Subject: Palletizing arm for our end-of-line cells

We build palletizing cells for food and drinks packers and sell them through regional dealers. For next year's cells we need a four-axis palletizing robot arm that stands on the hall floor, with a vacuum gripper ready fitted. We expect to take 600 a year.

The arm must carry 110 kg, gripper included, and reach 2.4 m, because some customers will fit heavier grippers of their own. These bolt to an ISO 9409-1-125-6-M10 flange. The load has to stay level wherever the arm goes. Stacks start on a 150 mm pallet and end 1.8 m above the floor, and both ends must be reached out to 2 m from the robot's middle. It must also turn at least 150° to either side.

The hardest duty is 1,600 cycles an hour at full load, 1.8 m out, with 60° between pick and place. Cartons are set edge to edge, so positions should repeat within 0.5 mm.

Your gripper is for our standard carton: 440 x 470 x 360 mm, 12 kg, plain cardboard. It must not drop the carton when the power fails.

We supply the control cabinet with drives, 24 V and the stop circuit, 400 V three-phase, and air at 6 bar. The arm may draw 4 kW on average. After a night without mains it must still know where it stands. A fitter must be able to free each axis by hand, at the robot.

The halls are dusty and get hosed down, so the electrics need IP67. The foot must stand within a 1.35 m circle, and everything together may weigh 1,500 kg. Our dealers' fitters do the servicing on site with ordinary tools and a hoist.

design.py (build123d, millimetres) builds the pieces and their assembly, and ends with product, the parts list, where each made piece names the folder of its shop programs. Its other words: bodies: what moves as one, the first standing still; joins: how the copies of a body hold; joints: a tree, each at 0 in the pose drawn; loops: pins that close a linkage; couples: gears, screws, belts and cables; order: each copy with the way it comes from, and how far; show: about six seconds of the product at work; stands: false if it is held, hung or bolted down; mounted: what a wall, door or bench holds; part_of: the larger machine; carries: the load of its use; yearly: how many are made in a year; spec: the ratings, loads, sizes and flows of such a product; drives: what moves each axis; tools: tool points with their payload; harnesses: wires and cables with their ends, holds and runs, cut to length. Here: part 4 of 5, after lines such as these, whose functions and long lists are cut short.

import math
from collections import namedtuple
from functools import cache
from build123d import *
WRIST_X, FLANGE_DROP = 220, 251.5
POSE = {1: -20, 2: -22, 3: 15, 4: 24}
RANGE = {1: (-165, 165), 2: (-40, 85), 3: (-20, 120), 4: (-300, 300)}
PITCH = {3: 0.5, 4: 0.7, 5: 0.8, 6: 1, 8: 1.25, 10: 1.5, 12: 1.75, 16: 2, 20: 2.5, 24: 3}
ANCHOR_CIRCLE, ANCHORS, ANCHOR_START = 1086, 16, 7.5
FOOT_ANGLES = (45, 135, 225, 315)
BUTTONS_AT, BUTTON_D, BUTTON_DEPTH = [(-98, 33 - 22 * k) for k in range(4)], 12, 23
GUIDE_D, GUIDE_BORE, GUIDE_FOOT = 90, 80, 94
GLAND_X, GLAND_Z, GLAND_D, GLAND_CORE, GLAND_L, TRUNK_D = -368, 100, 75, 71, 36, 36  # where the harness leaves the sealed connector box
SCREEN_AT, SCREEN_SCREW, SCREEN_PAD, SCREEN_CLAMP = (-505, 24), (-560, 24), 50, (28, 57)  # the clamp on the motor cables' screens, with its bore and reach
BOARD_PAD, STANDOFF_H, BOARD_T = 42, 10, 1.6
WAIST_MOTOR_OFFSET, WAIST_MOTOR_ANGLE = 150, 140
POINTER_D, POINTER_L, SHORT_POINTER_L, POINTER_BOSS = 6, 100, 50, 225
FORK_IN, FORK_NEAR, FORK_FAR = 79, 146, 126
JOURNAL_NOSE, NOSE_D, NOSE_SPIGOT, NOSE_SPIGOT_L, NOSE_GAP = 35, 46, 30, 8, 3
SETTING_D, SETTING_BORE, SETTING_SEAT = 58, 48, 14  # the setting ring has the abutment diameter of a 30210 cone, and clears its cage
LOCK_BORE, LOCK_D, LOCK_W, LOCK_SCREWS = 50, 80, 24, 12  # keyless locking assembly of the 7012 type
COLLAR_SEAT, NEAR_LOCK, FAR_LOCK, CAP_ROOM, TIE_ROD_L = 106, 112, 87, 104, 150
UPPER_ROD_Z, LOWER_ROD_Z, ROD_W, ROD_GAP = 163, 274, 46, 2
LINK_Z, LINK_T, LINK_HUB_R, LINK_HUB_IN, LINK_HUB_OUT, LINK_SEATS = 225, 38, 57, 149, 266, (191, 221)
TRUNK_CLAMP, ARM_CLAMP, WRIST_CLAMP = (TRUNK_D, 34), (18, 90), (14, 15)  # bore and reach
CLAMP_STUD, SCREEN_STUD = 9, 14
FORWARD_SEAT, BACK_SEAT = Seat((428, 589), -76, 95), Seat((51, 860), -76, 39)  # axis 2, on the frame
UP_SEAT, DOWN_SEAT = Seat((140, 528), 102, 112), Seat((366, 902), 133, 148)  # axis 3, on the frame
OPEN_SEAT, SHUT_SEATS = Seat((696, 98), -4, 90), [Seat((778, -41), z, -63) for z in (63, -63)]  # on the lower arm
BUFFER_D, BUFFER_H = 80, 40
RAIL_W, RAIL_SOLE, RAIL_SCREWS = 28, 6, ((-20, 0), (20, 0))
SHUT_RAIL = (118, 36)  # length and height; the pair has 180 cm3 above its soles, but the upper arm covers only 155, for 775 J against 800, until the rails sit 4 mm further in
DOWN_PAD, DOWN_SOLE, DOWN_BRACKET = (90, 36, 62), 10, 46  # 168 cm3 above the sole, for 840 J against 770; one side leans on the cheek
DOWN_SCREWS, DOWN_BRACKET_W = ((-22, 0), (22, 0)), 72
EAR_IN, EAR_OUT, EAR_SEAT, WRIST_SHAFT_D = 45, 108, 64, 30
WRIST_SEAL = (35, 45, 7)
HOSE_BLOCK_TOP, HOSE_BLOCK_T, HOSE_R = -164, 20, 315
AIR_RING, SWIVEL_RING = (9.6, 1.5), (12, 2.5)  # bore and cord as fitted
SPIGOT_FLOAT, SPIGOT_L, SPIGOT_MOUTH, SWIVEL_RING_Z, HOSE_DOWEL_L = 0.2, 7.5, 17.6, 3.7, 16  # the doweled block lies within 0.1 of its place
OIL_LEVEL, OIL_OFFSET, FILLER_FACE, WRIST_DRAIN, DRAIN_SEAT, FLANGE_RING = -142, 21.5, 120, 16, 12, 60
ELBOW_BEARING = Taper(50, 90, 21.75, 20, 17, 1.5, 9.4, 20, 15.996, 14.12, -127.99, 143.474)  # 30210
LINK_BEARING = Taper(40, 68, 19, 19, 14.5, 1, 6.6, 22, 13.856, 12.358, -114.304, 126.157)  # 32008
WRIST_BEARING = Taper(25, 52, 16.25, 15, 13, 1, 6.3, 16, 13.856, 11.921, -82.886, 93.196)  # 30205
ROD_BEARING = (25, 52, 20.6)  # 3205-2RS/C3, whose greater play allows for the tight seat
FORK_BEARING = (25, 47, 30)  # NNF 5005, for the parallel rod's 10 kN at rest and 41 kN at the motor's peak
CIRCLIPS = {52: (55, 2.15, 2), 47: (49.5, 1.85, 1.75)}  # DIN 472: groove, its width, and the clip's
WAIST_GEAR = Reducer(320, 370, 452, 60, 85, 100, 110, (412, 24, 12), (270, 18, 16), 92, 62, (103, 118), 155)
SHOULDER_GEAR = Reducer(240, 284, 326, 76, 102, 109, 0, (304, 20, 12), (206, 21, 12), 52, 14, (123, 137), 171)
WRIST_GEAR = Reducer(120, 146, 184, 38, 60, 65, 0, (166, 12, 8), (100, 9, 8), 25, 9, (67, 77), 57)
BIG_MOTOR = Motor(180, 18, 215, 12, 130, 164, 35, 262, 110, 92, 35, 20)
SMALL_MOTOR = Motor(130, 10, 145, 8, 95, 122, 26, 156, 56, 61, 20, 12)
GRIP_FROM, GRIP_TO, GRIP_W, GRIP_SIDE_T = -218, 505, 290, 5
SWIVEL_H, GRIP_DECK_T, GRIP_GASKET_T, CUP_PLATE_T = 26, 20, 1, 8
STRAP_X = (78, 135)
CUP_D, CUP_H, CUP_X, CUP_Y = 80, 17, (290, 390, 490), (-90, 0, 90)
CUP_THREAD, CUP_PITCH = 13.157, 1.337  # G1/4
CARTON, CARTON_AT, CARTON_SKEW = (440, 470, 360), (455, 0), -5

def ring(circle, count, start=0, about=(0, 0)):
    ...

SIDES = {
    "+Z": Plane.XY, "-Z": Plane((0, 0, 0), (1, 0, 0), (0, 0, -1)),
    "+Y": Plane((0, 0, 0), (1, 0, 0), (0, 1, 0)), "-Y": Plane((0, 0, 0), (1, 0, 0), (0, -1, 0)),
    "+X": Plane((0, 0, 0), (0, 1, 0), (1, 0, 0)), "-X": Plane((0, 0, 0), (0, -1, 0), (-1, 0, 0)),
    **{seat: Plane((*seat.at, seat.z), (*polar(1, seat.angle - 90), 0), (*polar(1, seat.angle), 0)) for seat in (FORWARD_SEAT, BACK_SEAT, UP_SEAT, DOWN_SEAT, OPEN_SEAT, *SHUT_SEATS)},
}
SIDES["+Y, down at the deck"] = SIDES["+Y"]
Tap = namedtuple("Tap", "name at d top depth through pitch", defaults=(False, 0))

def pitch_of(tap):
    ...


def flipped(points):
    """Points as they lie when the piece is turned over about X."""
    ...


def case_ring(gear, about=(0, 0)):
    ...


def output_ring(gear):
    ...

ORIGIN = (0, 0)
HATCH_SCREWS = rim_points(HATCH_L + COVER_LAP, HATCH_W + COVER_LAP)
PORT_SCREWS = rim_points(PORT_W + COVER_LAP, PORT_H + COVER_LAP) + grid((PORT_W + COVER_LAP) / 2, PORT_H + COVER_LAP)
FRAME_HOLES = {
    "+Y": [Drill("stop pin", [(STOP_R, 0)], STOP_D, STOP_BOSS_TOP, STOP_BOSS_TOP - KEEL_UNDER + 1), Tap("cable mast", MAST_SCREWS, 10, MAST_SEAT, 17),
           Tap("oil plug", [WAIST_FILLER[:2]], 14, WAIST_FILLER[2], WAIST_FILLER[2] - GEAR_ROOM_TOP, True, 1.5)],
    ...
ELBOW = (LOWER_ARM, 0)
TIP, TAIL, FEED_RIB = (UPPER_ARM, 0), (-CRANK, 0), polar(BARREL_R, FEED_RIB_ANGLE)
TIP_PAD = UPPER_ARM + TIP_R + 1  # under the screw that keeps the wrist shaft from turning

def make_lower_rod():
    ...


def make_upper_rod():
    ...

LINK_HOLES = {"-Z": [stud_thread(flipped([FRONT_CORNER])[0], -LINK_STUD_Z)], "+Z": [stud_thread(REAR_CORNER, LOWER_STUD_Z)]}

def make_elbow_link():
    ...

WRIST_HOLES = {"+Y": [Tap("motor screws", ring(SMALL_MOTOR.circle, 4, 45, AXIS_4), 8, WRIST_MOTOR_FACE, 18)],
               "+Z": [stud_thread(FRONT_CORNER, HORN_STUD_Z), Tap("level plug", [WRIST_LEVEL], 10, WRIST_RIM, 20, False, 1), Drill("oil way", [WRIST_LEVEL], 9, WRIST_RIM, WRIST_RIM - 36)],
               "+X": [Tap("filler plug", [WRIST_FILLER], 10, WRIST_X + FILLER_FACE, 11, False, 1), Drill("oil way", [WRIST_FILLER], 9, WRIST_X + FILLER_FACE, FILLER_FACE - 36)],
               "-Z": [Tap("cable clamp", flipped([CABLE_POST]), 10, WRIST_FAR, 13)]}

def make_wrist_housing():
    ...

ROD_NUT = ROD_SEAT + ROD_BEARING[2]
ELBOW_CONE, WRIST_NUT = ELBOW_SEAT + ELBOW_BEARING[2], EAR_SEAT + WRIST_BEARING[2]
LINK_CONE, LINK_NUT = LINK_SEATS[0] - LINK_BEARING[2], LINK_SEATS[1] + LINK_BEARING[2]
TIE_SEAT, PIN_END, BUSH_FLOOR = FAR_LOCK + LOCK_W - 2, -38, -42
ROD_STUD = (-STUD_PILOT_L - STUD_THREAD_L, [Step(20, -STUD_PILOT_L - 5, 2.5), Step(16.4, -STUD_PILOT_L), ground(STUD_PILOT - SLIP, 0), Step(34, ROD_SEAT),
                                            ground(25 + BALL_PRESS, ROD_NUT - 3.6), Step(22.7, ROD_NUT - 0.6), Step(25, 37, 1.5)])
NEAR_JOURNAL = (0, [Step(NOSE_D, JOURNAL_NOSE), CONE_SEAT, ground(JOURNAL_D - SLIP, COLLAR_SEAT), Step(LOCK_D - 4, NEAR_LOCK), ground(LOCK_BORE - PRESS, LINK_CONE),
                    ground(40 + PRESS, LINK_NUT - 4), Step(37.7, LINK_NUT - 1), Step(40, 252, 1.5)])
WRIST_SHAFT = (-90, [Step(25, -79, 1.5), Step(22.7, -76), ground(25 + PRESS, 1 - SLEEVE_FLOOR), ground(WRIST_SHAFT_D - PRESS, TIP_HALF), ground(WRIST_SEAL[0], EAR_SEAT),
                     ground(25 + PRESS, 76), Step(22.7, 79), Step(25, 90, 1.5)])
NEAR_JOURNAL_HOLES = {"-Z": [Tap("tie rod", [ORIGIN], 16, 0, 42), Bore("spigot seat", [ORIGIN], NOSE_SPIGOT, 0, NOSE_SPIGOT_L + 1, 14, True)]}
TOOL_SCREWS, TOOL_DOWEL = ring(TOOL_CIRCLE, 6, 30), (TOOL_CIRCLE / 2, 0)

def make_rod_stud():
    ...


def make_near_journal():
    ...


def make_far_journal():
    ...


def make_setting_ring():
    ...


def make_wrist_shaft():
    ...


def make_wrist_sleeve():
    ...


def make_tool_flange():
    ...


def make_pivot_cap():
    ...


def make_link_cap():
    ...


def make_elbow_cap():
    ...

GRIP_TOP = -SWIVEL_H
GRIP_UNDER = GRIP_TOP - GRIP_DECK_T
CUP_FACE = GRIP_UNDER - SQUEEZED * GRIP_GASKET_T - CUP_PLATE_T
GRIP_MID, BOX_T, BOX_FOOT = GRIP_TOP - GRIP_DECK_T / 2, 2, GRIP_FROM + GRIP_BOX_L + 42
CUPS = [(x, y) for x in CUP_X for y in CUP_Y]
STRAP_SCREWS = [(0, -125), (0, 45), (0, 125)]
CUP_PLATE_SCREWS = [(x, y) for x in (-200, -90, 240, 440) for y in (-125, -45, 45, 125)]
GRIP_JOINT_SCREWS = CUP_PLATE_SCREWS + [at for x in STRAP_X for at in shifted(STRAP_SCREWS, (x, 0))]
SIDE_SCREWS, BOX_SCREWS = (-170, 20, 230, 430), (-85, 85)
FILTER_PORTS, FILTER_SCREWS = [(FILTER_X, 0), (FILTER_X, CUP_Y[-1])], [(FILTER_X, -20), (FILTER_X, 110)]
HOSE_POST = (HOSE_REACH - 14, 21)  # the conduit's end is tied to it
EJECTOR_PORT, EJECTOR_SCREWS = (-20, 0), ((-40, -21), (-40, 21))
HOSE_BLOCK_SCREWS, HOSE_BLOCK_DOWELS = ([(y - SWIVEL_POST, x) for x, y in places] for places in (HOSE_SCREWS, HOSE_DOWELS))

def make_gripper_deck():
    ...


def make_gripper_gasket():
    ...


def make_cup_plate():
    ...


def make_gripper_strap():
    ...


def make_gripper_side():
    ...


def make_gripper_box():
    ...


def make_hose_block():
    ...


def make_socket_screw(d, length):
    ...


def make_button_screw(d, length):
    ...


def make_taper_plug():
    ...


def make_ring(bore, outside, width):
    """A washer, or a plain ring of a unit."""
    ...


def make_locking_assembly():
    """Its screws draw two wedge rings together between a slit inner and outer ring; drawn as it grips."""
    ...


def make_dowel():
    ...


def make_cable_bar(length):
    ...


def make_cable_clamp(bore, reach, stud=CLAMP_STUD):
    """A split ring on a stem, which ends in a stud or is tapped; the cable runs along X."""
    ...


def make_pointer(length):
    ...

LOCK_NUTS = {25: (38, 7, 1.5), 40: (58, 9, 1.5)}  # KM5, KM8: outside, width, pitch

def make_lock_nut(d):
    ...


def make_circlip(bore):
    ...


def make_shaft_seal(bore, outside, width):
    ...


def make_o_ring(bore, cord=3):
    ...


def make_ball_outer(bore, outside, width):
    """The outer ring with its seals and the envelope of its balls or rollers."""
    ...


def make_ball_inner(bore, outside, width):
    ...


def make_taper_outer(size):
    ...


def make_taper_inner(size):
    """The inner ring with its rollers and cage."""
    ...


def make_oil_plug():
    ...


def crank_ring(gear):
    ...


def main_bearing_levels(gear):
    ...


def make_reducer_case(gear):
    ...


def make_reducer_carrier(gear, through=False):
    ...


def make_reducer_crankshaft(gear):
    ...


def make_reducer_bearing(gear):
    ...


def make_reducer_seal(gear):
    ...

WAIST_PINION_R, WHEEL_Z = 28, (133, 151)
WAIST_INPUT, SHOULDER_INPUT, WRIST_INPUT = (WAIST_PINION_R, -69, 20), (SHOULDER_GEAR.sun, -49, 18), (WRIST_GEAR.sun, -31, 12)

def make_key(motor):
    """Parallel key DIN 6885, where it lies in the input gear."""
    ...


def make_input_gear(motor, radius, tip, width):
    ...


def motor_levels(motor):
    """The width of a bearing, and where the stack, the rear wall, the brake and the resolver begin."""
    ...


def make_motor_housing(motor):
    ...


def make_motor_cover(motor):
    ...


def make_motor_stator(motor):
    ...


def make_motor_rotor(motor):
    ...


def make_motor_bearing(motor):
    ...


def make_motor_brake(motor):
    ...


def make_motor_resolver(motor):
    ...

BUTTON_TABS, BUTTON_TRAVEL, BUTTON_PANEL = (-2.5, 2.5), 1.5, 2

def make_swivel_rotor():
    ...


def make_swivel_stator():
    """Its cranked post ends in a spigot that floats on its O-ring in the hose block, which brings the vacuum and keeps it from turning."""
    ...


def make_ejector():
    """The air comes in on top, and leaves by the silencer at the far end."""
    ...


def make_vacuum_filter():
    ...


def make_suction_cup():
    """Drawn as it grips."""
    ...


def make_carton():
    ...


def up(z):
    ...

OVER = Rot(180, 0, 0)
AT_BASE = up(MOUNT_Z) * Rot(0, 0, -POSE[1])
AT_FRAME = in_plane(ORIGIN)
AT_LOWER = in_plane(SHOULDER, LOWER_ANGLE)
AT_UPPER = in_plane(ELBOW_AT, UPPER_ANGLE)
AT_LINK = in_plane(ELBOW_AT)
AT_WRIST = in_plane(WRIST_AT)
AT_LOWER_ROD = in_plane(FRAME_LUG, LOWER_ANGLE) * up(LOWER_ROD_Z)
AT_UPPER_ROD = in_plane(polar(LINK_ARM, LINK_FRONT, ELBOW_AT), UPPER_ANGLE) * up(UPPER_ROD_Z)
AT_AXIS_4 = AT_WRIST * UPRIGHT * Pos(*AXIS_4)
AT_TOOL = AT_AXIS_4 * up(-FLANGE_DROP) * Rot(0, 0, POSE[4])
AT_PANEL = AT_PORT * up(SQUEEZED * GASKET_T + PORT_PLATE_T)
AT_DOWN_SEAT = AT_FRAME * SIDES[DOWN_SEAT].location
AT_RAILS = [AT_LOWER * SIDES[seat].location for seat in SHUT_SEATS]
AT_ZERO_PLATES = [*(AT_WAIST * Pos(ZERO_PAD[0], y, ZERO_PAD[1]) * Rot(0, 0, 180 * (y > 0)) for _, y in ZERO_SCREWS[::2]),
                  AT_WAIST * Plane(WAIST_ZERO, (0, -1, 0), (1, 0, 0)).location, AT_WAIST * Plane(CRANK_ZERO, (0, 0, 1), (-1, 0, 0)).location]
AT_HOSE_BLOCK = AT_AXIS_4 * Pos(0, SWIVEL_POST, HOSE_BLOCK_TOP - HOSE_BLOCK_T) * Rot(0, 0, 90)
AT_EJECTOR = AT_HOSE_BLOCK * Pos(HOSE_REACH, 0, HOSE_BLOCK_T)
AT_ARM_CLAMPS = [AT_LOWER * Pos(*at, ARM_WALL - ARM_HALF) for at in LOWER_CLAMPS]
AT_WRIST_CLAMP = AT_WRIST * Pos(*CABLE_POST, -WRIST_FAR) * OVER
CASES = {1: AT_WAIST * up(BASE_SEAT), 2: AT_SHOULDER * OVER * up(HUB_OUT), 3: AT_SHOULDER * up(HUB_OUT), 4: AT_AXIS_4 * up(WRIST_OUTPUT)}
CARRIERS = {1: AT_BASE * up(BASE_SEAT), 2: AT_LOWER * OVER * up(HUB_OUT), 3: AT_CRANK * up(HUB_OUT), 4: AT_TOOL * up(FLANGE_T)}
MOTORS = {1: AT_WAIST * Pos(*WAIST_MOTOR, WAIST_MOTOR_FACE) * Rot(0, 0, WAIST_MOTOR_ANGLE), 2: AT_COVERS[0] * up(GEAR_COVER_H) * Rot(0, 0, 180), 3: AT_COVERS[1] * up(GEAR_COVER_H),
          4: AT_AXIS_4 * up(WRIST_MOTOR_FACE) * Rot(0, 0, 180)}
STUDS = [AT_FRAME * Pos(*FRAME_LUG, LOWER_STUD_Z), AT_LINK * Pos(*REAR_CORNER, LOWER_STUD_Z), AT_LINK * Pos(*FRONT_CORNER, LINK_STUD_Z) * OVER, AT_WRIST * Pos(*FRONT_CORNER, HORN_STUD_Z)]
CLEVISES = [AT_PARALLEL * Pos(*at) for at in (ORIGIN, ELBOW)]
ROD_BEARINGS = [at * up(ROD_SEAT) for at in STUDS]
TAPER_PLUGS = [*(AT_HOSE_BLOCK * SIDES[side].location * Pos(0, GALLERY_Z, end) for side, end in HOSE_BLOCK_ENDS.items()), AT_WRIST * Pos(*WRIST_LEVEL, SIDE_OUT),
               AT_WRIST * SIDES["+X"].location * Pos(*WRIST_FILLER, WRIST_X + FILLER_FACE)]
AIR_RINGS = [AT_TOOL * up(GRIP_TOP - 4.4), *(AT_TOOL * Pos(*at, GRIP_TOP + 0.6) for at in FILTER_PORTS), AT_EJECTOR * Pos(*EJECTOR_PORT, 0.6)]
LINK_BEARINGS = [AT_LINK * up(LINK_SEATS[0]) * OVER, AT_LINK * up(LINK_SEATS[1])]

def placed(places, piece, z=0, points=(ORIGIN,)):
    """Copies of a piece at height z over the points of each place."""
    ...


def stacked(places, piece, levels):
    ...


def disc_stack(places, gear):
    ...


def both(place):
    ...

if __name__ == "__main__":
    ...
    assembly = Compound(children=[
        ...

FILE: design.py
        *placed(both(AT_UPPER), make_shaft_seal(SETTING_D, ELBOW_BEARING[1] - 10, 8), JOURNAL_NOSE + 2),  # Inner elbow seal
        AT_LINK * make_near_journal(),  # Near journal-1
        AT_LINK * OVER * make_far_journal(),  # Far journal-1
        AT_LINK * make_setting_ring(),  # Setting ring-1
        *placed([AT_LINK * up(NEAR_LOCK), AT_LINK * OVER * up(FAR_LOCK)], make_locking_assembly()),  # Locking assembly
        AT_LINK * OVER * up(TIE_SEAT + 3) * make_socket_screw(16, TIE_ROD_L),  # Tie rod-1
        AT_LINK * OVER * up(TIE_SEAT) * make_ring(17, 30, 3),  # Tie washer-1
        AT_LINK * OVER * up(FORK_FAR) * make_elbow_cap(),  # Elbow cap-1

        AT_LINK * make_elbow_link(),  # Elbow link-1
        *placed(LINK_BEARINGS, make_taper_outer(LINK_BEARING)),  # Link bearing outer
        *placed(LINK_BEARINGS, make_taper_inner(LINK_BEARING)),  # Link bearing inner
        AT_LINK * up(LINK_CONE - 1) * OVER * make_shaft_seal(50, LINK_BEARING[1], 7),  # Link seal-1
        AT_LINK * up(LINK_NUT) * make_lock_nut(40),  # Link nut-1
        AT_LINK * up(LINK_HUB_OUT) * make_link_cap(),  # Link cap-1
        AT_LOWER_ROD * make_lower_rod(),  # Lower rod-1
        AT_UPPER_ROD * make_upper_rod(),  # Upper rod-1
        *placed(STUDS, make_rod_stud()),  # Rod stud
        *placed(ROD_BEARINGS, make_ball_outer(*ROD_BEARING)),  # Rod bearing outer
        *placed(ROD_BEARINGS, make_ball_inner(*ROD_BEARING)),  # Rod bearing inner
        *placed(ROD_BEARINGS, make_circlip(ROD_BEARING[1]), ROD_BEARING[2]),  # Rod circlip
        *placed(STUDS, make_lock_nut(25), ROD_NUT),  # Pivot nut
        *placed(STUDS, make_pivot_cap(), ROD_GAP + ROD_W),  # Pivot cap

        AT_WRIST * make_wrist_housing(),  # Wrist housing-1
        AT_WRIST_CLAMP * make_cable_clamp(*WRIST_CLAMP),  # Wrist cable clamp-1
        AT_UPPER * Pos(*TIP) * make_wrist_shaft(),  # Wrist shaft-1
        AT_UPPER * SIDES["+X"].location * up(TIP_PAD) * make_socket_screw(8, 40),  # Wrist shaft screw-1
        AT_WRIST * OVER * make_wrist_sleeve(),  # Wrist sleeve-1
        *placed(both(AT_WRIST), make_taper_outer(WRIST_BEARING), EAR_SEAT),  # Wrist bearing outer
        *placed(both(AT_WRIST), make_taper_inner(WRIST_BEARING), EAR_SEAT),  # Wrist bearing inner
        *placed([at * up(EAR_IN + 12) * OVER for at in both(AT_WRIST)], make_shaft_seal(*WRIST_SEAL)),  # Wrist seal
        *placed(both(AT_WRIST), make_lock_nut(25), WRIST_NUT),  # Pivot nut
        *placed(both(AT_WRIST), make_pivot_cap(), EAR_OUT),  # Pivot cap

        CASES[4] * make_reducer_case(WRIST_GEAR),  # Wrist reducer case-1
        CASES[4] * up(6) * make_reducer_seal(WRIST_GEAR),  # Wrist reducer seal-1
        CARRIERS[4] * make_reducer_carrier(WRIST_GEAR),  # Wrist reducer carrier-1

        *stacked([CARRIERS[4]], make_reducer_bearing(WRIST_GEAR), main_bearing_levels(WRIST_GEAR)),  # Wrist reducer bearing
        *disc_stack([CARRIERS[4]], WRIST_GEAR),  # Wrist reducer disc
        *placed(CARRIERS[4], make_reducer_crankshaft(WRIST_GEAR), 0, crank_ring(WRIST_GEAR)),  # Wrist reducer crankshaft
        MOTORS[4] * make_input_gear(SMALL_MOTOR, *WRIST_INPUT),  # Wrist input gear-1
        MOTORS[4] * up(WRIST_INPUT[1]) * OVER * make_socket_screw(5, 55),  # Wrist input screw-1
        CASES[4] * up(WRIST_GEAR.flange_to - 1.2) * make_o_ring(WRIST_GEAR.body + 2),  # Wrist O-ring-1
        *placed(CASES[4] * OVER, make_socket_screw(8, 35), -WRIST_GEAR.flange_from, case_ring(WRIST_GEAR)),  # Wrist case screw
        AT_TOOL * make_tool_flange(),  # Tool flange-1
        CARRIERS[4] * up(1.2) * make_o_ring(FLANGE_RING),  # Flange O-ring-1
        AT_TOOL * up(DRAIN_SEAT) * OVER * make_oil_plug(),  # Oil plug-4
        *placed(AT_TOOL * OVER, make_socket_screw(8, 25), -10, flipped(output_ring(WRIST_GEAR))),  # Wrist output screw
        MOTORS[4] * make_motor_housing(SMALL_MOTOR),  # Wrist motor housing-1
        MOTORS[4] * make_motor_cover(SMALL_MOTOR),  # Wrist motor cover-1
        MOTORS[4] * make_motor_stator(SMALL_MOTOR),  # Wrist motor stator-1
        MOTORS[4] * make_motor_rotor(SMALL_MOTOR),  # Wrist motor rotor-1
        *stacked([MOTORS[4]], make_motor_bearing(SMALL_MOTOR), (0, motor_levels(SMALL_MOTOR)[2])),  # Wrist motor bearing
        MOTORS[4] * make_motor_brake(SMALL_MOTOR),  # Wrist motor brake-1
        MOTORS[4] * make_motor_resolver(SMALL_MOTOR),  # Wrist motor resolver-1
        MOTORS[4] * up(1.2) * make_o_ring(SMALL_MOTOR.spigot + 6),  # Wrist motor O-ring-1
        MOTORS[4] * make_key(SMALL_MOTOR),  # Wrist motor key-1
        *placed(MOTORS[4], make_socket_screw(8, 25), SMALL_MOTOR.flange_t, ring(SMALL_MOTOR.circle, 4, 45)),  # Wrist motor screw

        AT_HOSE_BLOCK * make_hose_block(),  # Hose block-1
        *placed(TAPER_PLUGS, make_taper_plug()),  # Taper plug
        *placed(AIR_RINGS, make_o_ring(*AIR_RING)),  # Air O-ring
        AT_HOSE_BLOCK * up(SWIVEL_RING_Z) * make_o_ring(*SWIVEL_RING),  # Swivel O-ring-1
        *placed(AT_HOSE_BLOCK, make_pointer(HOSE_DOWEL_L), HOSE_BLOCK_T - HOSE_DOWEL_L / 2, HOSE_BLOCK_DOWELS),  # Hose block dowel
        *placed(AT_HOSE_BLOCK, make_cable_bar(115), 0, [HOSE_POST]),  # Short cable bar
        *placed(AT_HOSE_BLOCK * OVER, make_socket_screw(6, 30), 0, HOSE_BLOCK_SCREWS),  # Hose block screw
        AT_EJECTOR * make_ejector(),  # Ejector-1
        *placed(AT_EJECTOR, make_socket_screw(5, 16), 6, EJECTOR_SCREWS),  # Ejector screw
        AT_AXIS_4 * up(-FLANGE_DROP) * make_swivel_stator(),  # Swivel stator-1
        AT_TOOL * make_swivel_rotor(),  # Swivel rotor-1
        AT_TOOL * Pos(*TOOL_DOWEL, GRIP_TOP - 11) * make_dowel(),  # Tool dowel-1
        AT_TOOL * make_gripper_deck(),  # Gripper deck-1
        *placed(AT_TOOL * OVER, make_socket_screw(10, 50), -GRIP_UNDER - 11, TOOL_SCREWS),  # Tool screw
        AT_TOOL * up(GRIP_UNDER - GRIP_GASKET_T) * make_gripper_gasket(),  # Gripper gasket-1
        AT_TOOL * up(CUP_FACE) * make_cup_plate(),  # Cup plate-1
        *placed(AT_TOOL * OVER, make_button_screw(6, 20), -CUP_FACE, flipped(CUP_PLATE_SCREWS)),  # Cup plate screw
        *placed(AT_TOOL, make_gripper_strap(), CUP_FACE - 3, [(x, 0) for x in STRAP_X]),  # Gripper strap
        *placed([AT_TOOL * Pos(x, 0) * OVER for x in STRAP_X], make_button_screw(6, 20), 3 - CUP_FACE, flipped(STRAP_SCREWS)),  # Cup plate screw
        *placed(AT_TOOL, make_suction_cup(), CUP_FACE, CUPS),  # Suction cup
        AT_TOOL * up(GRIP_TOP) * make_vacuum_filter(),  # Vacuum filter-1
        *placed(AT_TOOL, make_socket_screw(5, 16), GRIP_TOP + 6, FILTER_SCREWS),  # Filter screw
        AT_TOOL * make_gripper_box(),  # Gripper box-1
        *placed(AT_TOOL * SIDES["-X"].location, make_button_screw(6, 12), -GRIP_FROM, [(y, GRIP_MID) for y in BOX_SCREWS]),  # Box screw
        *stacked([AT_TOOL * SIDES["-Y"].location], make_gripper_side(), (GRIP_W / 2, -GRIP_W / 2 - GRIP_SIDE_T)),  # Gripper side
        *placed(both(AT_TOOL * up(GRIP_MID) * SIDES["-Y"].location), make_button_screw(5, 16), GRIP_W / 2 + GRIP_SIDE_T, [(x, 0) for x in SIDE_SCREWS]),  # Side screw
        AT_TOOL * Pos(*CARTON_AT, CUP_FACE - CUP_H) * Rot(0, 0, CARTON_SKEW) * make_carton(),  # Carton-1
    ])


# ---------------------------------------------------------------- parts list

WHITE, GREY = "#e9e8e4 paint", "#a9a9a6 paint"
IRON, PLATE, ALLOY, CAST_ALU, SHEET_ALU = "ductile iron", "mild steel S235", "alloy steel 42CrMo4", "aluminium A356", "aluminium 5052-H32"
ABOVE, BELOW, NEAR, FAR = [0, 0, 1], [0, 0, -1], [0, -1, 0], [0, 1, 0]


def spot(place, x=0, y=0, z=0):
    return [round(v, 3) for v in (place * Pos(x, y, z)).position]


def way(place, x=0, y=0, z=0):
    return [round(v, 5) for v in ((place * Pos(x, y, z)).position - place.position).normalized()]


def copies(name, last, first=1):
    return [f"{name}-{k}" for k in range(first, last + 1)]


def thread(male, d, z0, z1, pitch=0, at=ORIGIN):
    return {"male": male, "d": d, "pitch": pitch or PITCH[d], "from": [*at, z0], "to": [*at, z1]}


def shaft_threads(start, steps):
    return [thread(True, round(step.d), z, step.to, step.pitch) for z, step in zip([start, *(s.to for s in steps)], steps) if step.pitch]


def tapped(features):
    return [{"male": False, "d": cut.d, "pitch": pitch_of(cut), "from": spot(SIDES[side].location, *at, cut.top), "to": spot(SIDES[side].location, *at, cut.top - cut.depth)}
            for side, cuts in features.items() for cut in cuts if isinstance(cut, Tap) for at in cut.at]


def made(material, finish, *names, **more):
    return {name: {"folder": name.lower().replace(" ", "_"), "material": material, "finish": finish, **more} for name in names}


def bought(sold_as, material, finish, grams, **more):
    return {"bought": sold_as, "material": material, "finish": finish, "grams": grams, **more}


def seal(sold_as, grams):
    return bought(sold_as, "rubber NBR", "black rubber", grams)


def bearing(name, sold_as, outer, inner):
    return {f"{name} bearing {part}": bought(sold_as, "bearing steel 100Cr6", "ground steel", grams) for part, grams in (("outer", outer), ("inner", inner))}


def lock_nut(d, size, grams):
    _, width, pitch = LOCK_NUTS[d]
    return bought(f"self-locking slotted bearing nut {size}, M{d}x{pitch}", "steel C45", "blackened steel", grams, threads=[thread(False, d, 0, width, pitch)])


def reducer(name, sold_as, grams, gear=None):
    """gear is given where the carrier is tapped."""
    parts = ("reducer case", "reducer carrier", "reducer bearing", "reducer disc", "reducer crankshaft", "input gear", "reducer seal")
    unit = {f"{name} {part}": bought(sold_as, ALLOY, WHITE if part == "reducer case" else "ground steel", g) for part, g in zip(parts, grams)}
    unit[f"{name} reducer seal"].update(material="rubber FKM", finish="black rubber")
    if gear:
        unit[f"{name} reducer carrier"]["threads"] = [thread(False, gear.output_screws[2], 0, 2 * gear.output_screws[2], at=at) for at in output_ring(gear)]
    return unit


def servo(name, sold_as, grams, motor):
    parts = (("housing", "aluminium A380", WHITE), ("cover", "aluminium A380", WHITE), ("stator", "electrical steel M270-35A", "copper"), ("rotor", "steel C45", "ground steel"),
             ("bearing", "bearing steel 100Cr6", "ground steel"), ("brake", "steel C45", "zinc steel"), ("resolver", "steel C45", "blackened steel"))
    unit = {f"{name} motor {part}": bought(sold_as, material, finish, g) for (part, material, finish), g in zip(parts, grams)}
    screw, floor = round(0.4 * motor.pinion_shank), motor.pinion_shank + 2
    unit[f"{name} motor rotor"]["threads"] = [thread(False, screw, floor, floor + 3 * screw)]
    return unit


WAIST_REDUCER = f"hollow cycloidal reducer, 320C class, {WAIST_GEAR.ratio} to 1 with its centre gear, 3136 N m"
PUSH_BUTTON = "panel push button 12 mm, momentary, flush, 2 A"
SWIVEL = "air swivel for ISO 9409-1-125, one passage of 8 mm, vacuum to 10 bar"
# Socket screws of the drives are class 12.9. Every screw but those for the earth is fitted with locking liquid, which also seals the through holes in the hubs.
STANDARD = {
    "Base washer": "ISO7089 M24", "Base bolt": "ISO4017 M24x90", "Belly screw": "ISO7380 M6x12", "Hatch screw": "ISO7380 M6x16", "Connector plate screw": "ISO7380 M6x16",
    "Power socket screw": "ISO4762 M4x10", "Board screw": "ISO7045 M3x6", "Earth screw": "ISO4762 M6x20", "Earth stud": "ISO7380 M6x16", "Earth nut": "ISO4032 M6",
    "Stop pin screw": "ISO4762 M8x30", "Buffer screw": "ISO4762 M8x20", "Cable clamp screw": "ISO7380 M8x20", "Filter screw": "ISO4762 M5x16", "Wrist shaft screw": "ISO4762 M8x40",
    "Crank buffer screw": "ISO4762 M8x55", "Cable mast screw": "ISO4762 M10x20", "Screen plate screw": "ISO4762 M6x12", "Hose block dowel": f"ISO2338 {POINTER_D}x{HOSE_DOWEL_L}",
    "Waist case screw": "ISO4762 M12x45", "Waist output screw": "ISO4762 M16x60",
    "Zero plate screw": "ISO4762 M6x12", "Shoulder output screw": "ISO4762 M12x140", "Shoulder case screw": "ISO4762 M12x60", "Main motor screw": "ISO4762 M12x35",
    "Waist input screw": "ISO4762 M8x110", "Shoulder input screw": "ISO4762 M8x90", "Bush screw": "ISO4762 M8x25", "Keeper washer": "ISO7089 M8", "Keeper screw": "ISO7380 M8x12",
    "Tie rod": f"ISO4762 M16x{TIE_ROD_L}-12.9", "Wrist input screw": "ISO4762 M5x55", "Wrist case screw": "ISO4762 M8x35",
    "Wrist output screw": "ISO4762 M8x25", "Wrist motor screw": "ISO4762 M8x25", "Hose block screw": "ISO4762 M6x30", "Tool dowel": "ISO2338 10x50",
    "Tool screw": "ISO4762 M10x50", "Cup plate screw": "ISO7380 M6x20", "Ejector screw": "ISO4762 M5x16", "Box screw": "ISO7380 M6x12", "Side screw": "ISO7380 M5x16",
}
PAINTED_OVER = ("Waist case screw", "Shoulder case screw", "Main motor screw", "Wrist case screw", "Wrist motor screw", "Keeper screw", "Keeper washer", "Side screw", "Cup plate screw", "Cable clamp screw", "Crank buffer screw")
PIECES = {
    **made(PLATE, GREY, "Floor ring", "Pedestal shell", "Top ring", "Pedestal pad"),
    **made(IRON, WHITE, "Base", "Gear cover", "Lower arm", "Crank", "Parallel rod", "Upper arm"),
    **made(IRON, WHITE, "Frame", threads=tapped(FRAME_HOLES)),
    **made(IRON, WHITE, "Elbow link", threads=tapped(LINK_HOLES)),
    **made(IRON, WHITE, "Wrist housing", threads=tapped(WRIST_HOLES)),
    **made(CAST_ALU, WHITE, "Lower rod", "Upper rod"),
    **made(ALLOY, "blackened steel", "Clevis pin", "Clevis bush", "Trunnion", "Locating sleeve", "Tool flange", "Wrist sleeve", "Far journal"),
    **made(ALLOY, "ground steel", "Setting ring"),
    **made(ALLOY, "blackened steel", "Rod stud", threads=shaft_threads(*ROD_STUD)),
    **made(ALLOY, "blackened steel", "Near journal", threads=shaft_threads(*NEAR_JOURNAL) + tapped(NEAR_JOURNAL_HOLES)),
    **made(ALLOY, "blackened steel", "Wrist shaft", threads=shaft_threads(*WRIST_SHAFT)),
    **made(ALLOY, WHITE, "Stop pin"),
    **made("steel C45", "blackened steel", "Guide tube"),
    **made("TPU", "#e9e8e4 plastic", "Pivot cap", "Link cap", "Elbow cap"),
    **made(PLATE, WHITE, "Belly plate", "Cable mast"),
    **made(PLATE, "black paint", "Hatch cover"),
    **made(PLATE, "zinc steel", "Screen plate"),
    **made("stainless steel 304", "stainless steel", "Zero plate"),
    **made("rubber NBR", "black rubber", "Hatch gasket", "Connector gasket", "Gripper gasket"),
    **made(SHEET_ALU, WHITE, "Connector plate", "Gripper side", "Gripper box", "Gripper strap"),
    **made(SHEET_ALU, "aluminium", "Cup plate"),
    **made("aluminium 6061-T6", "aluminium", "Hose block"),
    **made("aluminium 6061-T6", "black anodised aluminium", "Gripper deck"),
    **made("FR4", "green plastic", "Measurement board", "Brake board"),
    **{name: {"bought": size, **({"finish": WHITE} if name in PAINTED_OVER else {})} for name, size in STANDARD.items()},
    **reducer("Waist", WAIST_REDUCER, (25000, 27000, 1700, 7500, 900, 550, 120), WAIST_GEAR),
    "Centre gear": bought(WAIST_REDUCER, ALLOY, "ground steel", 7400),
    "Centre gear lower bearing": bought(WAIST_REDUCER, "bearing steel 100Cr6", "ground steel", 500),
    **reducer("Shoulder", f"cycloidal reducer, 320E class, {SHOULDER_GEAR.ratio} to 1, 3136 N m", (10000, 19000, 1200, 5500, 850, 180, 90)),
    **reducer("Wrist", f"cycloidal reducer, 60N class, {WRIST_GEAR.ratio} to 1, 600 N m", (2600, 3400, 230, 1000, 110, 35, 30), WRIST_GEAR),
    **servo("Main", "AC servo motor 400 V 6 kW 15 A, 30 N m, 75 N m peak, 4000 rpm, with 24 V brake of 48 N m, resolver and PTC thermal protector", (5200, 650, 10200, 6800, 300, 2700, 350), BIG_MOTOR),
    **servo("Wrist", "AC servo motor 400 V 1.5 kW 4 A, 6 N m, 18 N m peak, 4000 rpm, with 24 V brake of 9 N m, resolver and PTC thermal protector", (1900, 380, 2800, 1400, 70, 1000, 150), SMALL_MOTOR),
    "Main motor key": bought("parallel key DIN 6885 B 6x6x22", "steel C45", "steel", 6),
    "Wrist motor key": bought("parallel key DIN 6885 B 4x4x14", "steel C45", "steel", 2),
    **bearing("Elbow", "taper roller bearing 30210, 50 x 90 x 21.75", 178, 362),
    **bearing("Link", "taper roller bearing 32008, 40 x 68 x 19", 89, 181),
    **bearing("Wrist", "taper roller bearing 30205, 25 x 52 x 16.25", 55, 100),
    **bearing("Rod", "double-row angular-contact ball bearing 3205-2RS/C3, 25 x 52 x 20.6", 115, 65),
    **bearing("Fork", "sealed double-row cylindrical roller bearing NNF 5005, 25 x 47 x 30", 185, 45),
    **bearing("Crank", "ball bearing 6013-2RS/C4, 65 x 100 x 18", 280, 160),
    **bearing("Centre", "ball bearing 61822/C3, 110 x 140 x 16", 310, 190),
    "Pivot nut": lock_nut(25, "KM5", 28), "Link nut": lock_nut(40, "KM8", 85),
    "Tie washer": bought("hardened washer ISO 7089, M16, 300 HV", "steel C45", "zinc steel", 11),
    "Locking assembly": bought(f"keyless locking assembly (clamping set) {LOCK_BORE} x {LOCK_D}, 7012 type, {LOCK_SCREWS} screws M8, 1770 N m, 71 kN", ALLOY, "blackened steel", 490),
    **{f"{name} circlip": bought(f"internal circlip DIN 472 {size[1]}x{CIRCLIPS[size[1]][2]}", "spring steel", "blackened steel", 8, flexible=True) for name, size in (("Rod", ROD_BEARING), ("Fork", FORK_BEARING))},
    "Guide tube seal": seal("rotary shaft seal 90 x 110 x 12", 60), "Elbow seal": seal("rotary shaft seal 70 x 90 x 7", 30), "Inner elbow seal": seal("rotary shaft seal 58 x 80 x 8", 30),
    "Link seal": seal("rotary shaft seal 50 x 68 x 7", 20), "Wrist seal": seal("rotary shaft seal 35 x 45 x 7", 9),
    "Waist O-ring": seal("O-ring 372 x 3", 10), "Shoulder O-ring": seal("O-ring 278 x 3", 8), "Wrist O-ring": seal("O-ring 148 x 3", 4),
    "Main motor O-ring": seal("O-ring 136 x 3", 4), "Wrist motor O-ring": seal("O-ring 101 x 3", 3),
    "Output O-ring": seal("O-ring 224 x 3", 6), "Hub O-ring": seal("O-ring 180 x 3", 5), "Air O-ring": seal("O-ring 9.5 x 1.5", 0.1),
    "Swivel O-ring": seal("O-ring 12 x 2.5", 0.3), "Flange O-ring": seal("O-ring 60 x 3", 2),
    "Taper plug": bought("taper screw plug DIN906 M10x1, steel, hexagon socket 5", PLATE, "blackened steel", 4, threads=[thread(True, 10, 0, -8, 1)]),
    "Oil plug": bought("screw plug DIN 908 M14x1.5 with seal", "steel C45", "zinc steel", 20, threads=[thread(True, 14, 0, -12, 1.5)]),
    "Drain coupling": bought("oil drain quick coupling M14x1.5 with dust cap", "steel C45", "black plastic", 80, threads=[thread(True, 14, 0, -12, 1.5)]),
    "Buffer": bought(f"polyurethane stop buffer {BUFFER_D} x {BUFFER_H}, 95 Shore A, stud M12", "TPU", "#8c8c88 plastic", 340, threads=[thread(True, 12, 0, -20)]),
    "Elbow buffer": bought(f"polyurethane buffer rail {RAIL_W} x {SHUT_RAIL[1]} on a steel sole, 95 Shore A, cut to {SHUT_RAIL[0]}", "TPU", "#d8d6cf plastic", 260),
    "Crank buffer": bought("polyurethane buffer block {} x {} x {} on a steel sole tapped M8, 95 Shore A".format(*DOWN_PAD), "TPU", "#d8d6cf plastic", 450,
                           threads=[thread(False, 8, 0, DOWN_SOLE, at=at) for at in DOWN_SCREWS]),
    **{name: bought(f"dowel pin {POINTER_D} m6 x {length}", "stainless steel 304", "stainless steel", round(0.22 * length)) for name, length in (("Zero pointer", POINTER_L), ("Short zero pointer", SHORT_POINTER_L))},
    "Earth washer": bought("serrated lock washer DIN 6798 A 6.4", "spring steel", "zinc steel", 0.4),
    "Earth bar": bought("earth terminal bar, 6 screw terminals to 10 mm2, M6 fixing", "brass C360", "brass", 60),
    "Screen clamp": bought(f"EMC screen clamp {SCREEN_CLAMP[0]} mm on a stem, M10, tinned, lined with copper mesh", "brass C360", "nickel", 130, threads=[thread(True, 10, 0, -SCREEN_STUD)]),
    "Cable gland": bought(f"split compression gland for a {GLAND_D} mm hole, insert for ten cables, IP67", "rubber NBR", "black rubber", 320),
    "Cable bush": bought(f"press-in cable bush with a rounded mouth for an {GUIDE_BORE} mm bore", "PA6", "black plastic", 22),
    "Anchor": bought("bonded floor anchor M16 with nut and washer", "bolt steel 23MnB4", "zinc steel", 150, hosted=True),
    "Standoff": bought("hexagon standoff M3x10, male and female", "brass C360", "brass", 2, threads=[thread(True, 3, 0, -6), thread(False, 3, STANDOFF_H, STANDOFF_H - 7)]),
    **{name: bought(f"spring pin 10, cut to {length}", "spring steel", "blackened steel", round(0.39 * length)) for name, length in (("Cable bar", 180), ("Short cable bar", 115))},
    **{f"{name} cable clamp": bought(f"rubber-lined split cable clamp {bore:.0f} mm on a stem, M10", "steel C45", "zinc steel", 25 + reach, threads=[thread(True, 10, 0, -CLAMP_STUD)])
       for name, (bore, reach) in (("Frame", TRUNK_CLAMP), ("Wrist", WRIST_CLAMP))},
    "Arm cable clamp": bought(f"rubber-lined split cable clamp {ARM_CLAMP[0]:.0f} mm on a stem, tapped M8", "steel C45", "zinc steel", 115, threads=[thread(False, 8, 0, 14)]),
    "Power socket": bought("heavy-duty bulkhead socket, size 10B, EMC housing, modular, 15 spring-clamp poles in use, and two terminals on the leading earth contact of its frame, 400 V 25 A", "aluminium A380", "grey paint", 190),
    "Signal socket": bought("M23 panel socket, 12 poles, M20x1.5", "brass C360", "nickel", 60, threads=[thread(True, 20, 0, -14, 1.5)]),
    "User socket": bought("M12 panel feed-through, 5 poles, M16x1.5", "brass C360", "nickel", 25, threads=[thread(True, 16, 0, -14, 1.5)]),
    "Brake button body": bought(PUSH_BUTTON, "stainless steel 304", "stainless steel", 5, threads=[thread(True, BUTTON_D, 0, -12, 0.75)]),
    "Brake button": bought(PUSH_BUTTON, "stainless steel 304", "stainless steel", 0.8),
    "Brake button nut": bought(PUSH_BUTTON, "nickel brass", "nickel", 1.1, threads=[thread(False, BUTTON_D, -BUTTON_PANEL, -BUTTON_PANEL - 3, 0.75)]),
    "Air inlet": bought("push-in bulkhead fitting for 8 mm hose, M16x1.5", "brass C360", "nickel", 35, threads=[thread(True, 16, 0, -14, 1.5)]),
    "Swivel stator": bought(SWIVEL, "aluminium 6061-T6", "#1c2436 paint", 480), "Swivel rotor": bought(SWIVEL, "aluminium 6061-T6", "#1c2436 paint", 1250),
    "Ejector": bought("compact vacuum ejector for a sub-base, 6 bar, 24 V 5 W, with normally open suction valve, blow-off valve, non-return valve, vacuum switch and silencer", "acetal (POM)", "#d8d6cf plastic", 220),
    "Vacuum filter": bought("vacuum filter for a sub-base, 8 mm ports", "acetal (POM)", "black plastic", 130),
    "Suction cup": bought("low-profile suction pad 80 mm for cardboard, nitrile on a G1/4 nipple with sealing ring and flow check valve, 170 N at -0.6 bar", "rubber NBR", "black rubber", 50, threads=[thread(True, CUP_THREAD, 0, 7.5, CUP_PITCH)]),
    "Carton": bought("filled carton {} x {} x {}".format(*CARTON), "card", "#e6e3ea paint", 12000, prop=True),
}


# ---------------------------------------------------------------- mechanism

GEARS = {1: ("Waist", 1), 2: ("Shoulder", 1), 3: ("Shoulder", 2), 4: ("Wrist", 1)}
SERVOS = {1: ("Main", 1), 2: ("Main", 2), 3: ("Main", 3), 4: ("Wrist", 1)}
GEAR_SIZES = {1: WAIST_GEAR, 2: SHOULDER_GEAR, 3: SHOULDER_GEAR, 4: WRIST_GEAR}


def share(unit, part, each=1):
    """The copies of a part that belong to one axis."""
    name, k = unit
    return copies(f"{name} {part}", k * each, (k - 1) * each + 1)


def case_of(axis):
    return share(GEARS[axis], "reducer case") + share(GEARS[axis], "reducer seal")


def carrier_of(axis):
    return [c for part, each in (("carrier", 1), ("bearing", 2), ("disc", 2), ("crankshaft", 3)) for c in share(GEARS[axis], f"reducer {part}", each)]


def case_screws(axis):
    return share(GEARS[axis], "case screw", GEAR_SIZES[axis].case_screws[1])


def output_screws(axis):
    return share(GEARS[axis], "output screw", GEAR_SIZES[axis].output_screws[1])


def stator_of(axis):
    return [c for part, each in (("housing", 1), ("cover", 1), ("stator", 1), ("bearing", 2), ("brake", 1), ("resolver", 1)) for c in share(SERVOS[axis], f"motor {part}", each)]


def rotor_of(axis):
    """Rotor, input gear, key and screw."""
    return share(SERVOS[axis], "motor rotor") + share(GEARS[axis], "input gear") + share(SERVOS[axis], "motor key") + share(GEARS[axis], "input screw")


def drive_of(axis):
    return case_of(axis) + case_screws(axis) + share(GEARS[axis], "O-ring") + stator_of(axis) + share(SERVOS[axis], "motor O-ring") + share(SERVOS[axis], "motor screw", 4)


def numbered(k, *names):
    return [f"{name}-{k}" for name in names]


def stud(k):
    return numbered(k, "Rod stud", "Rod bearing inner", "Pivot nut")


def eye(k, kind="Rod"):
    return numbered(k, f"{kind} bearing outer", f"{kind} circlip")


def clevis(k):
    return numbered(k, "Clevis pin", "Clevis bush", "Bush screw", "Keeper washer", "Keeper screw", "Fork bearing inner")


def pairs(*names):
    return numbered(1, *names) + numbered(2, *names)


BODIES = {
    "base": ["Base-1"],
    "frame": ["Frame-1", "Guide tube seal-1", *numbered(1, "Stop pin", "Stop pin screw", "Cable mast", "Crank buffer", "Centre bearing outer"), *pairs("Frame cable clamp", "Cable mast screw", "Crank buffer screw", "Gear cover"),
              *copies("Buffer", 3), *copies("Oil plug", 3), *copies("Zero plate", 4), *copies("Zero plate screw", 8), *copies("Drain coupling", 3, 2), *stud(1), *drive_of(1), *drive_of(2), *drive_of(3)],
    "lower arm": [*numbered(1, "Lower arm", "Crank bearing outer", "Near journal", "Far journal", "Tie rod", "Tie washer", "Setting ring", "Elbow cap", "Link nut", "Short zero pointer"), "Buffer-4", *copies("Buffer screw", 4),
                  *pairs("Arm cable clamp", "Cable clamp screw", "Elbow buffer", "Locking assembly", "Elbow bearing inner", "Link bearing inner"), *carrier_of(2), *output_screws(2), "Output O-ring-2", "Hub O-ring-1"],
    "crank": [*numbered(1, "Crank", "Trunnion", "Crank bearing inner"), *eye(1, "Fork"), *carrier_of(3), *output_screws(3), "Output O-ring-3", "Hub O-ring-2"],
    "parallel rod": ["Parallel rod-1", *clevis(1), *clevis(2)],
    "upper arm": ["Upper arm-1", "Wrist shaft-1", "Wrist shaft screw-1", "Wrist sleeve-1", *pairs("Cable bar", "Short cable bar", "Elbow bearing outer", "Elbow seal", "Inner elbow seal", "Wrist bearing inner"), *eye(2, "Fork"), *copies("Pivot nut", 6, 5)],
    "elbow link": [*numbered(1, "Elbow link", "Link seal", "Link cap"), *pairs("Link bearing outer"), *stud(2), *stud(3)],
    "lower rod": ["Lower rod-1", *eye(1), *eye(2), *copies("Pivot cap", 2)],
    "upper rod": ["Upper rod-1", *eye(3), *eye(4), *copies("Pivot cap", 4, 3)],
    "wrist": [*numbered(1, "Wrist housing", "Wrist cable clamp", "Hose block", "Ejector", "Swivel stator", "Swivel O-ring"), *pairs("Wrist bearing outer", "Wrist seal", "Hose block dowel", "Hose block screw", "Ejector screw"),
              "Air O-ring-4", "Zero pointer-2", "Short cable bar-3", *copies("Taper plug", 4), *copies("Pivot cap", 6, 5), *stud(4), *drive_of(4)],
    "tool": [*numbered(1, "Tool flange", "Swivel rotor", "Tool dowel", "Gripper deck", "Gripper gasket", "Cup plate", "Vacuum filter", "Gripper box", "Carton"), *carrier_of(4), *output_screws(4),
             *pairs("Gripper strap", "Filter screw", "Box screw", "Gripper side"), *copies("Tool screw", 6), *copies("Cup plate screw", len(GRIP_JOINT_SCREWS)),
             *copies("Suction cup", len(CUPS)), *copies("Side screw", 8), *copies("Air O-ring", 3), "Flange O-ring-1", "Oil plug-4"],
    "centre gear": ["Centre gear-1", "Centre bearing inner-1"],
    **{f"rotor {axis}": rotor_of(axis) for axis in MOTORS},
    **{f"button {axis}": [f"Brake button-{axis}"] for axis in MOTORS},
}


def hinge(name, on, moves, place, axis=FAR, **more):
    return {"name": name, "type": "hinge", "on": on, "moves": moves, "at": spot(place), "axis": axis, **more}


def travel(axis):
    return [end - POSE[axis] for end in RANGE[axis]]


JOINTS = [
    hinge("axis 1", "base", "frame", CASES[1], ABOVE, range=travel(1)),
    hinge("axis 2", "frame", "lower arm", CASES[2], range=travel(2), after={"axis 3": 8}),
    hinge("axis 3", "frame", "crank", CASES[3], range=travel(3), after={"axis 2": 67}),
    hinge("elbow", "lower arm", "upper arm", AT_UPPER),
    hinge("crank pin", "crank", "parallel rod", CLEVISES[0]),
    hinge("link pivot", "lower arm", "elbow link", AT_LINK * up(LINK_Z)),
    hinge("lower rod pivot", "frame", "lower rod", AT_LOWER_ROD),
    hinge("upper rod pivot", "elbow link", "upper rod", AT_UPPER_ROD),
    hinge("wrist pivot", "upper arm", "wrist", AT_WRIST),
    hinge("axis 4", "wrist", "tool", CASES[4], ABOVE, range=travel(4), after={"axis 2": 40}),
    hinge("centre gear", "base", "centre gear", CASES[1] * up(WAIST_GEAR.length), ABOVE),
    *(hinge(f"motor {axis}", "wrist" if axis == 4 else "frame", f"rotor {axis}", at, ABOVE if axis in (1, 4) else FAR) for axis, at in MOTORS.items()),
    *({"name": f"brake release {axis}", "type": "slide", "on": "base", "moves": f"button {axis}", "at": spot(AT_PANEL, *at, 1.5), "axis": way(AT_PANEL, z=-1), "range": [0, BUTTON_TRAVEL]}
      for axis, at in zip(MOTORS, BUTTONS_AT)),
]

LOOPS = [{"between": between, "at": spot(at), "axis": FAR} for between, at in (
    (["parallel rod", "upper arm"], CLEVISES[1]), (["lower rod", "elbow link"], AT_LOWER_ROD * Pos(*ELBOW)), (["upper rod", "wrist"], AT_UPPER_ROD * Pos(*TIP)))]
CENTRE_RATIO = WAIST_GEAR.ratio * WAIST_PINION_R / (WAIST_MOTOR_OFFSET - WAIST_PINION_R)
COUPLES = [
    {"follows": "centre gear", "drive": "axis 1", "ratio": 1 - CENTRE_RATIO, "between": ["Centre gear-1", "Waist input gear-1"], "unit": True},
    {"follows": "motor 1", "drive": "centre gear", "ratio": WAIST_GEAR.ratio / (1 - CENTRE_RATIO), "between": ["Waist input gear-1", "Centre gear-1"], "unit": True},
    *({"follows": f"motor {axis}", "drive": f"axis {axis}", "ratio": GEAR_SIZES[axis].ratio, "between": [rotor_of(axis)[1], carrier_of(axis)[-1]], "unit": True} for axis in (2, 3, 4)),
]
PRESSED = {
    "Base-1": ["Guide tube-1", "Cable gland-1", "Cable bush-1", "Zero pointer-1"], "Guide tube-1": ["Cable bush-2"],
    "Frame-1": ["Guide tube seal-1"], "Centre gear-1": ["Centre bearing inner-1"], "Crank-1": ["Trunnion-1", "Fork bearing outer-1"],
    "Lower arm-1": ["Crank bearing outer-1", "Short zero pointer-1"], "Hose block-1": ["Short cable bar-3"],
    "Near journal-1": pairs("Link bearing inner"),
    "Upper arm-1": ["Fork bearing outer-2", *pairs("Cable bar", "Short cable bar", "Elbow bearing outer", "Elbow seal", "Inner elbow seal")],
    "Wrist shaft-1": pairs("Wrist bearing inner"), "Elbow link-1": ["Link seal-1", *pairs("Link bearing outer")],
    "Lower rod-1": pairs("Rod bearing outer"), "Upper rod-1": copies("Rod bearing outer", 4, 3),
    "Wrist housing-1": ["Zero pointer-2", *pairs("Wrist bearing outer", "Wrist seal", "Hose block dowel")], "Gripper deck-1": ["Tool dowel-1"],
    **{pin: [inner] for pin, inner in zip(copies("Rod stud", 4) + pairs("Clevis pin"), copies("Rod bearing inner", 4) + pairs("Fork bearing inner"))},
}
SNAPPED = {"Lower arm-1": ["Elbow cap-1"], "Elbow link-1": ["Link cap-1"], "Lower rod-1": pairs("Pivot cap"), "Upper rod-1": copies("Pivot cap", 4, 3), "Wrist housing-1": copies("Pivot cap", 6, 5)}
LOCKED = {"Near journal-1": ["Tie rod-1"], "Hose block-1": pairs("Taper plug"), "Wrist housing-1": ["Taper plug-3", "Taper plug-4", "Rod stud-4"], "Frame-1": ["Rod stud-1"], "Elbow link-1": copies("Rod stud", 3, 2),
          **{f"Clevis pin-{k}": [f"Bush screw-{k}"] for k in (1, 2)}, **{f"Rod stud-{k}": [f"Pivot nut-{k}"] for k in (1, 2, 3, 4)}}
CLAMPED = {"Lower arm-1": pairs("Locking assembly"), "Near journal-1": ["Locking assembly-1"], "Far journal-1": ["Locking assembly-2"]}
# The pedestal has MAG fillet welds all round; its pads are faced, bored and tapped afterwards.
WELDED = [("Pedestal shell-1", "Floor ring-1"), ("Top ring-1", "Pedestal shell-1"), *((pad, "Top ring-1") for pad in copies("Pedestal pad", 4))]
JOINS = [[a, b, "weld"] for a, b in WELDED] + [[guest, host, how] for how, hosts in (("press", PRESSED), ("snap", SNAPPED), ("clamp", CLAMPED), ("glue", LOCKED)) for host, guests in hosts.items() for guest in guests]


# ---------------------------------------------------------------- order of assembly

def put(side, distance, *steps):
    """One step for each copy or list of copies, all from one side."""
    return [{"put": step if isinstance(step, list) else [step], "from": side, "travel": distance} for step in steps]


def group(name, first, *steps):
    return [{"group": name, "steps": [{"put": first if isinstance(first, list) else [first]}, *(step for some in steps for step in some)]}]


def rings(name, k):
    return numbered(k, f"{name} bearing outer", f"{name} bearing inner")


def motor_group(axis):
    rotor, gear, key, screw = rotor_of(axis)
    return (group(f"input gear {axis}", gear, put(way(MOTORS[axis], 1), 20, key))
            + group(f"motor {axis}", [*stator_of(axis), rotor], put(way(MOTORS[axis], z=-1), 130, f"@input gear {axis}", screw, share(SERVOS[axis], "motor O-ring"))))


def fit_motor(axis):
    return put(way(MOTORS[axis], z=1), 300, f"@motor {axis}", share(SERVOS[axis], "motor screw", 4))


def reducer_group(axis, side):
    k = axis - 1
    return group(f"reducer {axis}", case_of(axis) + carrier_of(axis), put([-v for v in side], 20, [f"Output O-ring-{axis}", f"Hub O-ring-{k}"]), put(side, 50, f"Shoulder O-ring-{k}"))


def fit_shoulder(axis, side):
    k = axis - 1
    return put(side, 200, f"@reducer {axis}", output_screws(axis), f"Gear cover-{k}", case_screws(axis), [f"Oil plug-{k}", f"Drain coupling-{axis}"]) + fit_motor(axis)


def fit_eye(k, side=NEAR, kind="Rod"):
    return put(side, 60, rings(kind, k), f"{kind} circlip-{k}")


def fit_on(place, distance, *steps):
    return put(way(place, z=1), distance, *steps)


BEHIND = way(AT_BASE, -1)
THROUGH_WINDOW = [[0, -20, 0], list(AT_ARM_CLAMPS[1].position - AT_ARM_CLAMPS[0].position), [0, -220, 0]]
ORDER = [
    *group("pedestal", "Floor ring-1", put(ABOVE, 50, "Pedestal shell-1", "Top ring-1", copies("Pedestal pad", 4))),
    *(step for axis in MOTORS for step in motor_group(axis)),
    *group("reducer 1", case_of(1) + carrier_of(1) + numbered(1, "Centre gear", "Centre gear lower bearing"), put(ABOVE, 30, rings("Centre", 1))),
    *reducer_group(2, FAR), *reducer_group(3, NEAR),
    *group("base", "Base-1", [{"put": ["Cable gland-1"], "path": [[52 * v for v in BEHIND], [0, 0, 200]]}], put(BELOW, 220, "Cable bush-1"),
           put(ABOVE, 200, "Guide tube-1", "Zero pointer-1", copies("Standoff", 8), ["Measurement board-1", "Brake board-1"], copies("Board screw", 8),
               "Screen plate-1", "Screen plate screw-1", "Screen clamp-1", "Earth bar-1", "Earth washer-1", "Earth screw-1"),
           put(way(AT_BASE, 1), 60, "Drain coupling-1")),
    *group("cable mast", "Cable mast-1", put(NEAR, 20, pairs("Frame cable clamp"))),
    *group("crank", "Crank-1", put(FAR, 60, "Trunnion-1"), fit_eye(1, kind="Fork")),
    *group("lower arm", "Lower arm-1", [{"put": ["Arm cable clamp-1"], "path": THROUGH_WINDOW}], put(NEAR, 240, "Arm cable clamp-2"), put(FAR, 40, pairs("Cable clamp screw"), "Short zero pointer-1"),
           fit_on(AT_LOWER * SIDES[OPEN_SEAT].location, 40, "Buffer-4"), fit_on(AT_RAILS[0], 100, pairs("Elbow buffer"), copies("Buffer screw", 4)), put(NEAR, 120, rings("Crank", 1), "@crank")),
    *group("upper arm", "Upper arm-1", put(NEAR, 200, pairs("Cable bar", "Short cable bar"), "Inner elbow seal-1", rings("Elbow", 1), "Elbow seal-1"),
           put(FAR, 140, "Inner elbow seal-2", "Setting ring-1", rings("Elbow", 2), "Elbow seal-2"), fit_eye(2, kind="Fork")),  # the ring is ground to suit this upper arm
    *group("elbow link", "Elbow link-1", put(FAR, 70, rings("Link", 1), "Link seal-1", "Rod stud-3"), put(NEAR, 70, rings("Link", 2), "Rod stud-2")),
    *group("lower rod", "Lower rod-1", fit_eye(1), fit_eye(2)),
    *group("upper rod", "Upper rod-1", fit_eye(3, FAR), fit_eye(4), put(NEAR, 60, "@elbow link"), put(FAR, 40, "Pivot nut-3", "Pivot cap-3")),
    *group("hose block", "Hose block-1", put(NEAR, 20, "Taper plug-1"), put(FAR, 20, "Taper plug-2"), put(ABOVE, 30, "Air O-ring-4", "Ejector-1", pairs("Ejector screw"), "Short cable bar-3")),
    *group("wrist", "Wrist housing-1", put(BELOW, 100, "Wrist O-ring-1", case_of(4) + carrier_of(4), case_screws(4), "Flange O-ring-1", "Tool flange-1", output_screws(4), "Oil plug-4",
                                           pairs("Hose block dowel"), "@hose block", pairs("Hose block screw"), "Zero pointer-2"),
           fit_motor(4), put(NEAR, 80, "Wrist seal-1", "Rod stud-4", "Taper plug-3"), put(FAR, 80, "Wrist seal-2", "Wrist cable clamp-1"), put([1, 0, 0], 20, "Taper plug-4")),
    *group("gripper", "Gripper deck-1", put(ABOVE, 120, "Tool dowel-1", copies("Air O-ring", 3), ["Swivel rotor-1", "Swivel stator-1"], "Swivel O-ring-1", "Vacuum filter-1", pairs("Filter screw"), "Gripper box-1"),
           put(way(AT_TOOL, -1), 30, pairs("Box screw")), put(way(AT_TOOL, y=-1), 30, "Gripper side-1", copies("Side screw", 4)), put(way(AT_TOOL, y=1), 30, "Gripper side-2", copies("Side screw", 8, 5)),
           put(BELOW, 40, "Gripper gasket-1", "Cup plate-1", pairs("Gripper strap"), copies("Cup plate screw", len(GRIP_JOINT_SCREWS)), copies("Suction cup", len(CUPS)))),
    *group("connector plate", "Connector plate-1", put(BEHIND, 40, *(numbered(k, "Brake button body", "Brake button") for k in MOTORS)),
           put(BEHIND, 40, numbered(1, "Power socket", "Signal socket", "User socket", "Air inlet", "Earth stud"), copies("Power socket screw", 4)),
           put(way(AT_BASE, 1), 30, copies("Brake button nut", 4), "Earth washer-2", "Earth nut-1")),
    *group("robot", "Frame-1",
           put(BELOW, 300, "Guide tube seal-1", "Waist O-ring-1", "@reducer 1", case_screws(1), "Output O-ring-1", "@base", output_screws(1)),
           *(fit_on(at, 40, f"Zero plate-{k}", copies("Zero plate screw", 2 * k, 2 * k - 1)) for k, at in enumerate(AT_ZERO_PLATES, 1)),
           *(fit_on(AT_FRAME * SIDES[seat].location, 60, f"Buffer-{k}") for k, seat in enumerate((FORWARD_SEAT, BACK_SEAT, UP_SEAT), 1)),
           fit_on(AT_DOWN_SEAT, 100, "Crank buffer-1"), fit_on(AT_DOWN_SEAT * OVER, 70, pairs("Crank buffer screw")),
           put(ABOVE, 280, "Stop pin-1", ["Cable bush-2", "Oil plug-3"]), put([1, 0, 0], 150, "Stop pin screw-1"), fit_motor(1),
           [{"put": ["@cable mast"], "path": [[0, 0, 40], [150, -40, 0], [0, 0, 500]]}], put(ABOVE, 30, pairs("Cable mast screw")),
           put(ABOVE, 500, "@lower arm"), fit_shoulder(2, FAR), fit_shoulder(3, NEAR),
           put(way(AT_LOWER, 1), 250, "@upper arm"), put(NEAR, 220, "Near journal-1"),
           put(FAR, 220, "Far journal-1", "Tie washer-1", "Tie rod-1"), put(NEAR, 220, "Locking assembly-1"), put(FAR, 60, "Locking assembly-2", "Elbow cap-1"),
           put(way(AT_LOWER, y=1), 200, "Parallel rod-1"), put(NEAR, 110, pairs("Clevis pin"), pairs("Keeper washer"), pairs("Keeper screw")), put(FAR, 45, pairs("Clevis bush"), pairs("Bush screw")),
           put([1, 0, 0], 200, "@wrist"), put(NEAR, 220, "Wrist shaft-1"), put(FAR, 80, "Wrist sleeve-1", rings("Wrist", 2), "Pivot nut-6", "Pivot cap-6"),
           put(way(AT_UPPER, 1), 45, "Wrist shaft screw-1"), put(NEAR, 60, rings("Wrist", 1), "Pivot nut-5", "Pivot cap-5"),
           put(NEAR, 150, "@upper rod", ["Link nut-1", "Pivot nut-4"], ["Link cap-1", "Pivot cap-4"], "Rod stud-1", "@lower rod", pairs("Pivot nut"), pairs("Pivot cap")),
           put(BEHIND, 40, "Connector gasket-1", "@connector plate", copies("Connector plate screw", len(PORT_SCREWS))),
           put(BELOW, 40, "Belly plate-1", copies("Belly screw", 6)), put(ABOVE, 40, "Hatch gasket-1", "Hatch cover-1", copies("Hatch screw", len(HATCH_SCREWS)))),
    {"put": ["@pedestal"]},
    *put(ABOVE, 160, copies("Anchor", ANCHORS), pairs("Locating sleeve"), "@robot"),
    *({"put": copies(name, 2 * k, 2 * k - 1), "path": [[0, 0, 100], spot(Rot(0, 0, angle - POSE[1]), 400)]} for name in ("Base washer", "Base bolt") for k, angle in enumerate(FOOT_ANGLES, 1)),
    *put(BELOW, 120, "@gripper", copies("Tool screw", 6), "Carton-1"),
]


# ---------------------------------------------------------------- wiring
# Supply, all from the controller's cabinet, which holds the fuses. Its stop circuit brakes with the drives, opens the dry contact of RELEASE, and then cuts the drives:
#   U, V, W of axes 1 to 3   servo amplifiers, 400 V, 15 A each   power socket, screened 4G4 motor cable, motor's M23 plug
#   U, V, W of axis 4        servo amplifier, 400 V, 4 A          power socket, screened 4G0.75 motor cable, motor's M17 plug
#   +24V and RELEASE         brake output, 24 V, 2.9 A            power socket, brake board, the pair in each motor cable; through a 3 A fuse to the four buttons
#   +24V and RS-422          drive computer, 24 V, 0.1 A          signal socket, measurement board, screened pairs to each resolver
#   PTC0 to PTC4             thermistor input, which trips the drives   signal socket, measurement board, the four motors' thermistors in series
#   TOOL, IDLE, BLOW, HELD   24 V, 0.2 A, two outputs, one input  user socket, 5x0.25 cable, ejector; air at 6 bar beside it
#   PE                       the power socket's leading contact   to the connector plate, and to the earth bar on the base, which takes each motor's earth core; the resolver screens through a post of their board
#   motor screens            the floor cable's screen             its hood, the socket's housing on the plate's masked face, the base, the screen plate and its clamp round the bared braids, the shell of each motor plug
# Between the gland and the mast's top clamp the cables lie loose. They stand on axis 1 from 130 to 670 above the mounting face: 165 degrees twist these 540 mm
# by 305 degrees a metre, and the cables are of the kind made for 360.

def tie(on, place, at, along=(1, 0, 0)):
    return {"tie": on, "at": spot(place, *at), "along": way(place, *along)}


def clamp(by, place, size):
    return {"by": by, "at": spot(place, z=size[1]), "along": way(place, 1)}


def behind_panel(on, by, at, pins=(), depth=14):
    end = {"on": on, "by": by, "at": spot(AT_PANEL, *at, -depth), "out": way(AT_PANEL, z=-1)}
    return {**end, "pins": {str(k): spot(AT_PANEL, *pin, -depth) for k, pin in enumerate(pins, 1)}} if pins else end
